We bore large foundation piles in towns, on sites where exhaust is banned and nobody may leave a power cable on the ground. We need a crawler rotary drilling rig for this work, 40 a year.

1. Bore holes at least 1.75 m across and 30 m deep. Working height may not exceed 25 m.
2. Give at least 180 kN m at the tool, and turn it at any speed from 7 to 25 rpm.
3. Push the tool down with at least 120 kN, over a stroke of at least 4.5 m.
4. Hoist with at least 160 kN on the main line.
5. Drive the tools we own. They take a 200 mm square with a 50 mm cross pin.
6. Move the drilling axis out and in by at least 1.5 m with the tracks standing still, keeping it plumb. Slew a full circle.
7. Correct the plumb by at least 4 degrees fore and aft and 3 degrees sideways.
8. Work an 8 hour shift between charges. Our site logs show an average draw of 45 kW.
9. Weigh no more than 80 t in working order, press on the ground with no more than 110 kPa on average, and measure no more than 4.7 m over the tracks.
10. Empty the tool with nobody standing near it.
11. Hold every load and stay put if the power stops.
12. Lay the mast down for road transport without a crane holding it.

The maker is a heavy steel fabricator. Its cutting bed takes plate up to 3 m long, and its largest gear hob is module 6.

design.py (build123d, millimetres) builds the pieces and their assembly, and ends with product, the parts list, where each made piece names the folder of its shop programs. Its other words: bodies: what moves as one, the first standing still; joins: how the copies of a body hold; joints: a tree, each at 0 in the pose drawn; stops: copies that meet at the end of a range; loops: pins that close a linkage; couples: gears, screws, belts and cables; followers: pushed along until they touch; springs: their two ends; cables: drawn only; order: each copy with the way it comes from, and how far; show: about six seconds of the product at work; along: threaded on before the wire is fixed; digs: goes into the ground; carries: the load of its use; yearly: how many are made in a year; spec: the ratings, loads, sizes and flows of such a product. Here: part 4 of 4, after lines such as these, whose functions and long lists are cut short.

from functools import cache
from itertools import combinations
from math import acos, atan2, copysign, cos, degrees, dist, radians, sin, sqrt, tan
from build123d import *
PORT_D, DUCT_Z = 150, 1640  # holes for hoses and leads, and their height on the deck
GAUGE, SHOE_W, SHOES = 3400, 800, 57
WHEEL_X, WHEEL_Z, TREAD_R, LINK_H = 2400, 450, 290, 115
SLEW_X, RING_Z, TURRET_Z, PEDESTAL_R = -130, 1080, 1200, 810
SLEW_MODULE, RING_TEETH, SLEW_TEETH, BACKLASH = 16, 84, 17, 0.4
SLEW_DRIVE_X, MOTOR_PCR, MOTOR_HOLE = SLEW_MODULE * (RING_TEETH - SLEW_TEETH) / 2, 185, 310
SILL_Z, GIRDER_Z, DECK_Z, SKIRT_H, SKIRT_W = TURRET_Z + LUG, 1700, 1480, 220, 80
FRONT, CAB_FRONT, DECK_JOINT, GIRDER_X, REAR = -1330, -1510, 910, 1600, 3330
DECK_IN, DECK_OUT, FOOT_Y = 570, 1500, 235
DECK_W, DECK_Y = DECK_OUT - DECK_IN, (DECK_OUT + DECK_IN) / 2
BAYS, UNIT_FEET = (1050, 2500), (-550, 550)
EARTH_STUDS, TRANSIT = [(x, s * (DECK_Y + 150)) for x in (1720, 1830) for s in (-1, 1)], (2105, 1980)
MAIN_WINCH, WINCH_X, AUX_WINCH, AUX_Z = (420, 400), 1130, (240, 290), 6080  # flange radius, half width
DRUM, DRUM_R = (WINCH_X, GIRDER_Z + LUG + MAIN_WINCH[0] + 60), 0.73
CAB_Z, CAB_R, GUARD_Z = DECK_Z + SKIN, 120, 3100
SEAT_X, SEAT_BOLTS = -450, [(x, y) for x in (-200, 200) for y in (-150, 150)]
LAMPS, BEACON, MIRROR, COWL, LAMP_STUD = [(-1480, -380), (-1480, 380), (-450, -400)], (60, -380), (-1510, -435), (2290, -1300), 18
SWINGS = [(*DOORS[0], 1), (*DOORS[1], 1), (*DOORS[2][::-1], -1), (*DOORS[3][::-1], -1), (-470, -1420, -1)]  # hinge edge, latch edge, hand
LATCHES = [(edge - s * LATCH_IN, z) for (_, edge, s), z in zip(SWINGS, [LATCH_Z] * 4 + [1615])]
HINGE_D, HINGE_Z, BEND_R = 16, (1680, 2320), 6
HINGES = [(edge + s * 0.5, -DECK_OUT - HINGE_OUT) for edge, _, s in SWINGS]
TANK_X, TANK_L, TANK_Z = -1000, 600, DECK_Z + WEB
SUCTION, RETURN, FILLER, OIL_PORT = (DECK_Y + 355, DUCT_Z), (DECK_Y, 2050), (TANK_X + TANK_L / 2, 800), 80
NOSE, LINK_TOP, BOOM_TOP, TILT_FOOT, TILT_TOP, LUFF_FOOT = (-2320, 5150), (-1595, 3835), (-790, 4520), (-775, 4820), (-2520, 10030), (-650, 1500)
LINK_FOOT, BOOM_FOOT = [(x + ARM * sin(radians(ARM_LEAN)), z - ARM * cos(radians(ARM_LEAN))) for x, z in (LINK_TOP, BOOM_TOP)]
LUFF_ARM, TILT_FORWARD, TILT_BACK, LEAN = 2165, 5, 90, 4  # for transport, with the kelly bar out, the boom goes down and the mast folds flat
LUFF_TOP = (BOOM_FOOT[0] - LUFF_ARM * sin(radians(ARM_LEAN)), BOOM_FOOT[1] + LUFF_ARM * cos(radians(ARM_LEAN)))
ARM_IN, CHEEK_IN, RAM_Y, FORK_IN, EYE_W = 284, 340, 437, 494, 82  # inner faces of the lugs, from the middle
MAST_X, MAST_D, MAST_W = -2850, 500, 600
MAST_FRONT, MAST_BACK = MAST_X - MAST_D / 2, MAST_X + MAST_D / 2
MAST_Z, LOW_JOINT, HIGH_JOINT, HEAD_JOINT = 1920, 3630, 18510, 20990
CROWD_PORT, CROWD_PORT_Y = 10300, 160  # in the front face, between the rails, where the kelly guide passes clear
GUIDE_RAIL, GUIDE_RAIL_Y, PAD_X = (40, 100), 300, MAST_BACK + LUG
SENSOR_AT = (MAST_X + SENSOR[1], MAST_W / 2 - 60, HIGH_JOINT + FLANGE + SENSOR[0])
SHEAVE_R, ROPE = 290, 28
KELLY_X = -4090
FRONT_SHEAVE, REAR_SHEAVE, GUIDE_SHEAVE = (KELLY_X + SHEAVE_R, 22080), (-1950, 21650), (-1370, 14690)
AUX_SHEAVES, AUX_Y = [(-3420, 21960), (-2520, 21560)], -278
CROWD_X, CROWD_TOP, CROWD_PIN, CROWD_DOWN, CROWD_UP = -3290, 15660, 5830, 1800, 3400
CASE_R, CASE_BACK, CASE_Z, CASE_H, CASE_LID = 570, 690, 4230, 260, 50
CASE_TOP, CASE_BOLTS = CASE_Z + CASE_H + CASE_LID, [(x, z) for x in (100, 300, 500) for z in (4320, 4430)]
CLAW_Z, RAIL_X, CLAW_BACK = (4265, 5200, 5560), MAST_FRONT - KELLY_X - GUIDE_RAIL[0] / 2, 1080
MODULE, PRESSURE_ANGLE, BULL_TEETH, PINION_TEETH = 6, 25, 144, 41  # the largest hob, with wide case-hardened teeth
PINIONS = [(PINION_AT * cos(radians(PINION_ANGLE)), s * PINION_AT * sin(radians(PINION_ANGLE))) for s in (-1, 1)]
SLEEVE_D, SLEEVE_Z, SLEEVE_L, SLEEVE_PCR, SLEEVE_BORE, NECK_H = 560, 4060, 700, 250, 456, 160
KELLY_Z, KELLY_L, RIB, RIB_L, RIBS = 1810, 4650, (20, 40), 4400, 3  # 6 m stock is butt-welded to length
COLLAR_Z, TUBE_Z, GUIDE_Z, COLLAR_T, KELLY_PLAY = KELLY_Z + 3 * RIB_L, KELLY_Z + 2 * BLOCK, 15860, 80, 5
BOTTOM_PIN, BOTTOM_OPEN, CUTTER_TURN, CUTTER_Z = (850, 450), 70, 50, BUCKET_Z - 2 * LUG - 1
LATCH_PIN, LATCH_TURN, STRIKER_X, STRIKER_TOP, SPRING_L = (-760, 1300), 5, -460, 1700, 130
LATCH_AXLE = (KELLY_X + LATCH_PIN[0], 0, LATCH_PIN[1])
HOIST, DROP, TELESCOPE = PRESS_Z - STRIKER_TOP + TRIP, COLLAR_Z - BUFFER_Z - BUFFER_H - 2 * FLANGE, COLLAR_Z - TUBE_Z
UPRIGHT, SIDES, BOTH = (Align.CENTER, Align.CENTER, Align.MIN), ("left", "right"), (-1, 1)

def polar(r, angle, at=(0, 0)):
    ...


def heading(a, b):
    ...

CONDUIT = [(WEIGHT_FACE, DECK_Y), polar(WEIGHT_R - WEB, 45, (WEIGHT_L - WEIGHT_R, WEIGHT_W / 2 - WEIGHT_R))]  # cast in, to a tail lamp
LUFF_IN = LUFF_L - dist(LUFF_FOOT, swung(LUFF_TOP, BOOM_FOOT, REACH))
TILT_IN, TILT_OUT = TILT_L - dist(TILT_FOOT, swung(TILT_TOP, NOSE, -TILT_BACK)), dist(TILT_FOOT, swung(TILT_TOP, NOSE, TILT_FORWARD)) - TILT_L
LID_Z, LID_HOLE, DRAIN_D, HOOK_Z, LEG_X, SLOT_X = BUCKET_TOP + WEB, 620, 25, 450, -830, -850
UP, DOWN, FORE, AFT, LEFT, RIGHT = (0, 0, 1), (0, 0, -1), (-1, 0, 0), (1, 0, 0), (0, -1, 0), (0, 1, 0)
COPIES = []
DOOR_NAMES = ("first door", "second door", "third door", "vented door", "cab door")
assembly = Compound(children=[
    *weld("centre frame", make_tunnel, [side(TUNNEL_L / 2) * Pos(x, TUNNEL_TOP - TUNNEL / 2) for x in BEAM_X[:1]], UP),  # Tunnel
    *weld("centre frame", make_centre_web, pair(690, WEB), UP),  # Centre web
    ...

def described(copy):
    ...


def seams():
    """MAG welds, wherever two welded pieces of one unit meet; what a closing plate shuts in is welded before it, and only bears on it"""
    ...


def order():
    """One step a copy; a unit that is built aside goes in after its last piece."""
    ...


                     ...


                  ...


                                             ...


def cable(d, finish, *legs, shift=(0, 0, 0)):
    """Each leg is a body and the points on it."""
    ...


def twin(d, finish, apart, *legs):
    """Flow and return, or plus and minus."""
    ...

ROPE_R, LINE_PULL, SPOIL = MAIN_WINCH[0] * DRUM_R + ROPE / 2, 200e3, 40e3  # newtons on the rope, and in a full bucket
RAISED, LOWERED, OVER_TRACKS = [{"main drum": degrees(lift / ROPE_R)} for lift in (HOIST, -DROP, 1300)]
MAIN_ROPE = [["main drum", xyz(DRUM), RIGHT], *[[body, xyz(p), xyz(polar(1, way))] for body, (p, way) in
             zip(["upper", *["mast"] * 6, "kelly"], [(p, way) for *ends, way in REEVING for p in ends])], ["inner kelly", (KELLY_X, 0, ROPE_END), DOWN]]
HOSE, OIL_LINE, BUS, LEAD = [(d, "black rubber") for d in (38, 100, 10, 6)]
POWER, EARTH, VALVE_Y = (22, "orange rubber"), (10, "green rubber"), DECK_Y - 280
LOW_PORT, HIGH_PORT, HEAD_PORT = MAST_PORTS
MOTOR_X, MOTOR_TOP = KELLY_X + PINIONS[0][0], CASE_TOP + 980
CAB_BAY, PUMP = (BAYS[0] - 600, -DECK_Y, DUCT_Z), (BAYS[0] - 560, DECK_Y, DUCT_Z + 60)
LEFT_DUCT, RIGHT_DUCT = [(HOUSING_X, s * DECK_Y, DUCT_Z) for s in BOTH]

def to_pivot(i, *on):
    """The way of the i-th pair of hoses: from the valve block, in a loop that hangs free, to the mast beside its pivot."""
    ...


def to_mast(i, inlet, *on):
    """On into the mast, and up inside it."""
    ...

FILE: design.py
def to_motor(i, y, out):
    """Out of the mast again and, in a hanging loop, to a rotary motor."""
    x = MAST_X + 20 * BOTH[i % 2]
    return [*to_mast(i, LOW_PORT, (x, 50, HEAD_PORT - 250), (x, 50, HEAD_PORT - 150), (x, MAST_W / 2, HEAD_PORT), (MAST_X, out - 150, HEAD_PORT), (MAST_X - 60, out, 6600)),
            ("sledge", (MOTOR_X + 680, out, 3200), (MOTOR_X + 350, out, 2650), (MOTOR_X + 30, out, 3200), (MOTOR_X, out, 4200), (MOTOR_X, out, 5000), (MOTOR_X, out, 5700),
             (MOTOR_X, y + 120, 5150 + out), (MOTOR_X, y, MOTOR_TOP))]


FEEDS = [to_pivot(0, (PAD_X + 300, 560, AUX_Z - 250), (PAD_X + 300, 420, AUX_Z)),
         to_mast(1, HIGH_PORT, (MAST_X, 0, CROWD_PORT - 400), *[(x, CROWD_PORT_Y, CROWD_PORT) for x in (MAST_FRONT + 70, MAST_FRONT - 50)], (CROWD_X, CROWD_PORT_Y, CROWD_PORT + 150), (CROWD_X, 90, CROWD_PORT + 300)),
         to_motor(2, PINIONS[0][1], 720), to_motor(3, PINIONS[1][1], 650)]
LINKS = [*[[(BAYS[1] - 600, y, 2100), (BAYS[0] + 560, y, 2100)] for y in (-DECK_Y, DECK_Y)], [(TRANSIT[0], s * (DECK_Y - 350), TRANSIT[1]) for s in BOTH]]
CABLES = [
    {"d": ROPE, "finish": "blackened steel", "through": MAIN_ROPE},
    *[hose for legs in FEEDS for hose in twin(*HOSE, (1, 0, 1), *legs)],
    # oil: tank to pumps, pumps to valves, valves to tank
    cable(*OIL_LINE, ("upper", (TANK_X + TANK_L + 20, *SUCTION), (150, *SUCTION), (400, *SUCTION), (650, DECK_Y + 300, 1720), (700, DECK_Y + 160, DECK_Z + 300))),
    *twin(*HOSE, RIGHT, ("upper", PUMP, RIGHT_DUCT, (50, DECK_Y, DUCT_Z))),

    cable(*OIL_LINE, ("upper", (-100, DECK_Y, DECK_Z + 320), (-170, DECK_Y, RETURN[1] - 50), (TANK_X + TANK_L + 20, *RETURN))),
    # main winch, slew drive, and through the centre joint to the travel drives
    *twin(*HOSE, UP, ("upper", (20, VALVE_Y, 1740), (60, 580, 1800), (500, 480, 2100), (WINCH_X - 210, 465, DRUM[1]))),
    *twin(*HOSE, AFT, ("upper", (-60, VALVE_Y, 1760), (60, 540, 2000), (330, 420, 2220), (SLEW_X + SLEW_DRIVE_X, 0, SILL_Z + 760))),
    *[hose for s in BOTH for hose in twin(*HOSE, AFT, ("upper", (-140, VALVE_Y, 1720 + s * 40), (0, 520, 1950), (380, 400, 2120 + s * 40), (150, 220, 1750 + s * 40), (SLEW_X, s * 45, SILL_Z + 220)))],
    *[hose for s in BOTH for hose in twin(*HOSE, UP, ("base", (SLEW_X, 0, SILL_Z - 420), (SLEW_X, s * 400, 370), (400, s * 1100, 360), (2000, s * 1200, 380), (WHEEL_X, s * (GAUGE / 2 - 400), WHEEL_Z)))],
    # luffing cylinders in parallel; each mast cylinder on a valve of its own
    # both pass close to the pins that they turn about
    *[hose for side_, s in zip(SIDES, BOTH) for hose in twin(*HOSE, UP, ("upper", (-170, VALVE_Y, 1560), (-260, 560, 1850), (-460, 440, 1950), (-460, 250, 1850), (-480, s * 120, 1650), (-650, s * 150, 1560)),
        (f"{side_} luffing barrel", (-660, s * 220, 1850), (-660, s * (RAM_Y - 90), 1950)))],
    *[hose for side_, s in zip(SIDES, BOTH) for hose in twin(*HOSE, RIGHT, ("upper", (-220, VALVE_Y, 1780), (-300, 520, 1950), (-470, 440, 2050), (-440, 250, 2020), (-380, s * 150, 2020)),
        ("boom", (-440, s * 150, 2450), (-880, s * 150, 4090)), ("triangle", (-920, s * 150, 4600), (-700, s * 200, 5150)), (f"{side_} mast barrel", (-950, s * (RAM_Y - 95), 5345)))],
    # 600 V: the batteries in parallel, to the power unit; each case is bonded to the frame
    *[lead for ends in LINKS for lead in twin(*POWER, UP, ("upper", *ends))],
    *[cable(*EARTH, ("upper", (x + copysign(70, x - sum(BAYS) / 2), y, DECK_Z + 40), (x, y, DECK_Z + 14))) for x, y in EARTH_STUDS],
    # control bus with its 24 V: seat, batteries, power unit, valves, hoist limit
    cable(*BUS, ("upper", (SEAT_X + 200, 305 - DECK_Y, CAB_Z + 400), (100, -DECK_Y, DUCT_Z), LEFT_DUCT, CAB_BAY), shift=(0, 0, 40)),
    *[cable(*BUS, ("upper", *ends), shift=(0, 0, 40)) for ends in (*LINKS, [PUMP, RIGHT_DUCT, (50, DECK_Y, DUCT_Z)])],
    cable(*BUS, *to_mast(3, LOW_PORT, (MAST_X, 0, HIGH_JOINT), (MAST_X, 0, HIGH_JOINT + 200), (SENSOR_AT[0], 0, SENSOR_AT[2] - 100), SENSOR_AT)),
    # 24 V lamps
    *[lead for s in BOTH for lead in twin(*LEAD, UP, ("upper", (BAYS[1] + 600, s * DECK_Y, DUCT_Z),
        *[(REAR + x, s * y, DUCT_Z) for x, y in [polar(d, heading(*CONDUIT), CONDUIT[0]) for d in (0, 20, dist(*CONDUIT))]]))],
    *[lead for x, y in (*LAMPS, BEACON) for lead in twin(*LEAD, AFT, ("upper", CAB_BAY, LEFT_DUCT, (235, -DECK_Y - 60, DUCT_Z + 20), (200, -DECK_Y - 400, 2400),
                                                                      (150, y - DECK_Y, GUARD_Z - 20), (145, y - DECK_Y, GUARD_Z + 36), (x, y - DECK_Y, GUARD_Z + 40)))]]

product = {
    "name": "Electric crawler rotary drilling rig",
    "yearly": 40,
    "pieces": {c["piece"]: described(c) for c in COPIES[::-1]},
    "bodies": {body: [c["name"] for c in COPIES if c["body"] == body] for body in dict.fromkeys(c["body"] for c in COPIES)},
    "joins": seams() + [
        ["Kelly flange-1", "Kelly plug-1", "weld"], ["Stub-1", "Kelly plug-1", "weld"], ["Stub-1", "Kelly flange-1", "weld"],
        *[[f"Earth stud-{i + 1}", f"Rear deck-{i % 2 + 1}", "weld"] for i in range(4)],
        *[[f"Grommet-{i}", wall, "glue"] for i, wall in enumerate(("Pump bay end-1", "Housing end-1", "Pump bay end-1", "Housing end-2", "Housing end-3", "Cab back-1",
                                                                   "Lower side-2", "Middle side-2", "Middle side-2", "Port face-1"), 1)],
        ["Cable transit-1", "Housing wall-2", "glue"], ["Cable transit-2", "Housing wall-6", "glue"], ["V ring-1", "Sleeve-1", "press"],
        *[[f"Latch pan-{i + 1}", f"{name.capitalize()}-1", "weld"] for i, name in enumerate(DOOR_NAMES)],
        *[[f"Hinge top-{i + 1}", f"{DOOR_NAMES[i // 2].capitalize()}-1", "weld"] for i in range(10)],
        *[[f"Hinge foot-{i + 1}", ("Front door frame-1", "Rear door frame-1", "Cab door side-1")[i // 4], "weld"] for i in range(10)],
        *[[glass, frame, "glue"] for glass, frame in (("Windscreen-1", "Cab front-1"), ("Back glass-1", "Cab back-1"), ("Side glass-2", "Cab door-1"),
          ("Side glass-1", "Cab inner side-1"), ("Quarter glass-2", "Cab door side-1"), ("Quarter glass-1", "Cab inner side-1"))]],
    "joints": [
        *[j for i, side_, s in zip((1, 2), SIDES, BOTH) for j in (
            joint(f"{side_} sprocket", "hinge", "base", [WHEEL_X, s * GAUGE / 2, WHEEL_Z], RIGHT, holds_by=[f"Sprocket-{i}", f"Travel motor-{i}"]),
            joint(f"{side_} idler", "hinge", "base", [-WHEEL_X, s * GAUGE / 2, WHEEL_Z], RIGHT))],
        joint("slew", "hinge", "base", [SLEW_X, 0, TURRET_Z], UP, moves="upper", after=OVER_TRACKS),
        joint("slew pinion", "hinge", "upper", [SLEW_X + SLEW_DRIVE_X, 0, SILL_Z], UP, after=OVER_TRACKS, holds_by=["Slew pinion-1", "Slew drive-1"]),
        joint("main drum", "hinge", "upper", xyz(DRUM), LEFT, range=[*LOWERED.values(), *RAISED.values()], holds_by=["Main drum-1", "Main winch-1"]),
        *[joint(name, "hinge", "upper", [*at, HINGE_Z[0]], (0, 0, -s), range=[0, 180], after={f"{name} latch": 90}, holds_by="hand", lifts_off=True)
          for name, at, (_, _, s) in zip(DOOR_NAMES, HINGES, SWINGS)],
        *[joint(f"{name} latch", "hinge", name, xyz(at, -DECK_OUT), RIGHT, holds_by=[f"Latch handle-{i + 1}", f"Latch pan-{i + 1}"]) for i, (name, at) in enumerate(zip(DOOR_NAMES, LATCHES))],
        # the cylinders' strokes are the ranges of boom, link, triangle and tilt
        joint("boom", "hinge", "upper", xyz(BOOM_FOOT), LEFT),
        joint("link", "hinge", "upper", xyz(LINK_FOOT), LEFT),
        joint("triangle", "hinge", "boom", xyz(BOOM_TOP), LEFT),
        joint("tilt", "hinge", "triangle", xyz(NOSE), RIGHT, moves="carrier"),
        joint("lean", "hinge", "carrier", [PAD_X, 0, NOSE[1]], AFT, moves="mast", range=[-LEAN, LEAN]),
        *[j for i, side_, s in zip((1, 2), SIDES, BOTH) for j in (
            joint(f"{side_} luffing barrel", "hinge", "upper", xyz(LUFF_FOOT, s * RAM_Y), LEFT),
            joint(f"{side_} luffing rod", "slide", f"{side_} luffing barrel", xyz(LUFF_FOOT, s * RAM_Y), way_of(LUFF_FOOT, LUFF_TOP),
                  range=[-LUFF_IN, 0], holds_by=[f"Luffing rod-{i}", f"Luffing barrel-{i}"]),
            joint(f"{side_} mast barrel", "ball", "triangle", xyz(TILT_FOOT, s * RAM_Y), way_of(TILT_FOOT, TILT_TOP)),
            joint(f"{side_} mast rod", "slide", f"{side_} mast barrel", xyz(TILT_FOOT, s * RAM_Y), way_of(TILT_FOOT, TILT_TOP),
                  range=[-TILT_IN, TILT_OUT], holds_by=[f"Mast rod-{i}", f"Mast barrel-{i}"]))],
        joint("auxiliary drum", "hinge", "mast", [PAD_X + AUX_WINCH[0] + 60, 0, AUX_Z], RIGHT, holds_by=["Auxiliary drum-1", "Auxiliary winch-1"]),
        *[joint(f"{name} sheave", "hinge", "mast", xyz(at), RIGHT) for name, at in (("front", FRONT_SHEAVE), ("rear", REAR_SHEAVE), ("guide", GUIDE_SHEAVE))],
        *[joint(f"{name} small sheave", "hinge", "mast", xyz(at, AUX_Y), RIGHT) for name, at in zip(("front", "rear"), AUX_SHEAVES)],
        joint("crowd", "slide", "mast", [KELLY_X + RAIL_X, 0, CLAW_Z[1]], UP, moves="sledge", range=[-CROWD_DOWN, CROWD_UP], holds_by=["Crowd rod-1", "Crowd barrel-1"]),
        joint("sleeve", "hinge", "sledge", [KELLY_X, 0, CASE_Z], DOWN, after={"slew": 0}),  # it drills with the slew braked
        *[joint(f"{side_} pinion", "hinge", "sledge", [KELLY_X + x, y, CASE_TOP], DOWN) for side_, (x, y) in zip(SIDES, PINIONS)],
        joint("kelly", "slide", "sleeve", [KELLY_X, 0, SLEEVE_Z], UP, range=[-DROP, HOIST]),
        joint("guide", "hinge", "kelly", [KELLY_X, 0, GUIDE_Z], UP),
        joint("middle kelly", "slide", "kelly", [KELLY_X, 0, KELLY_Z], UP, range=[-TELESCOPE, 0], after=LOWERED, holds_by=["Main drum-1", "Main winch-1"]),
        joint("inner kelly", "slide", "middle kelly", [KELLY_X, 0, KELLY_Z], UP, range=[-TELESCOPE, 0], after=LOWERED | {"middle kelly": -TELESCOPE}, holds_by=["Main drum-1", "Main winch-1"]),
        joint("latch", "hinge", "inner kelly", LATCH_AXLE, RIGHT, range=[0, LATCH_TURN]),
        joint("bottom", "hinge", "inner kelly", [KELLY_X + BOTTOM_PIN[0], 0, BOTTOM_PIN[1]], LEFT, range=[0, BOTTOM_OPEN], after=RAISED, holds_by=["Latch lever-1", "Catch-1"]),
        joint("cutter", "hinge", "bottom", [KELLY_X, 0, CUTTER_Z], DOWN, range=[0, CUTTER_TURN], holds_by="load")],
    "loops": [
        {"between": ["link", "triangle"], "at": xyz(LINK_TOP), "axis": RIGHT},
        *[{"between": [f"{side_} luffing rod", "boom"], "at": xyz(LUFF_TOP, s * RAM_Y), "axis": RIGHT} for side_, s in zip(SIDES, BOTH)],
        *[{"between": [f"{side_} mast rod", "mast"], "type": "ball", "at": xyz(TILT_TOP, s * RAM_Y), "axis": RIGHT} for side_, s in zip(SIDES, BOTH)],
        {"between": ["mast", "guide"], "type": "slot", "at": [KELLY_X + RAIL_X, 0, GUIDE_Z], "axis": AFT, "along": UP}],
    "couples": [
        *[{"follows": f"{side_} idler", "drive": f"{side_} sprocket", "between": [f"Idler-{i}", f"Sprocket-{i}"], "belt": f"Track chain-{i}"} for i, side_ in enumerate(SIDES, 1)],
        {"follows": "kelly", "drive": "main drum", "ratio": radians(ROPE_R), "cable": True},
        {"follows": "slew pinion", "drive": "slew", "ratio": -RING_TEETH / SLEW_TEETH, "between": ["Slew pinion-1", "Slewing ring inner-1"]},
        *[{"follows": f"{side_} pinion", "drive": "sleeve", "ratio": -BULL_TEETH / PINION_TEETH, "between": [f"Pinion-{i}", "Bull gear-1"]} for i, side_ in enumerate(SIDES, 1)]],
    "followers": [{"joint": "latch", "between": ["Striker-1", "Pressure plate-1"], "toward": -1}],
    "stops": [{"joint": "latch", "at": LATCH_TURN, "between": ["Latch lever-1", "Spring stud-1"]}],
    "springs": [{"copy": "Latch spring-1", "from": ["inner kelly", [KELLY_X + STRIKER_X, 0, LID_Z]], "to": ["latch", [KELLY_X + STRIKER_X, 0, LID_Z + SPRING_L]]}],
    "cables": CABLES,
    "carries": [{"on": ["Seat-1"], "newtons": 1000}, {"on": ["Hinge half-1", "Latch half-1"], "newtons": SPOIL}],
    "spec": {"size": [None, GAUGE + SHOE_W, 22500], "grams": 70e6, "volts": 600, "watts": 220e3,
             "work": [{"drive": "crowd", "by": "fluid", "out": "crowd", "travel": CROWD_DOWN + CROWD_UP, "newtons": 160e3, "rated": 204e3},
                      {"drive": "main drum", "by": "fluid", "out": "kelly", "travel": DROP + HOIST, "newtons": SPOIL, "rated": LINE_PULL * ROPE_R}],
             "loads": [{"joint": "sleeve", "newton_metres": 200e3}, {"on": "Sheave-1", "newtons": LINE_PULL, "way": DOWN}]},
    "digs": [c["name"] for c in COPIES if c["body"] in ("kelly", "middle kelly", "inner kelly", "latch", "bottom", "cutter")],
    "order": order(),
    "show": [{"move": {"sleeve": 360, "crowd": -1500, "slew": 0}, "seconds": 2, "steady": True}, {"move": {"crowd": 0, **OVER_TRACKS}, "seconds": 1},
             {"move": {"slew": 40}, "seconds": 1.2}, {"move": RAISED, "seconds": 0.8}, {"move": {"bottom": BOTTOM_OPEN}, "seconds": 0.8}],
}
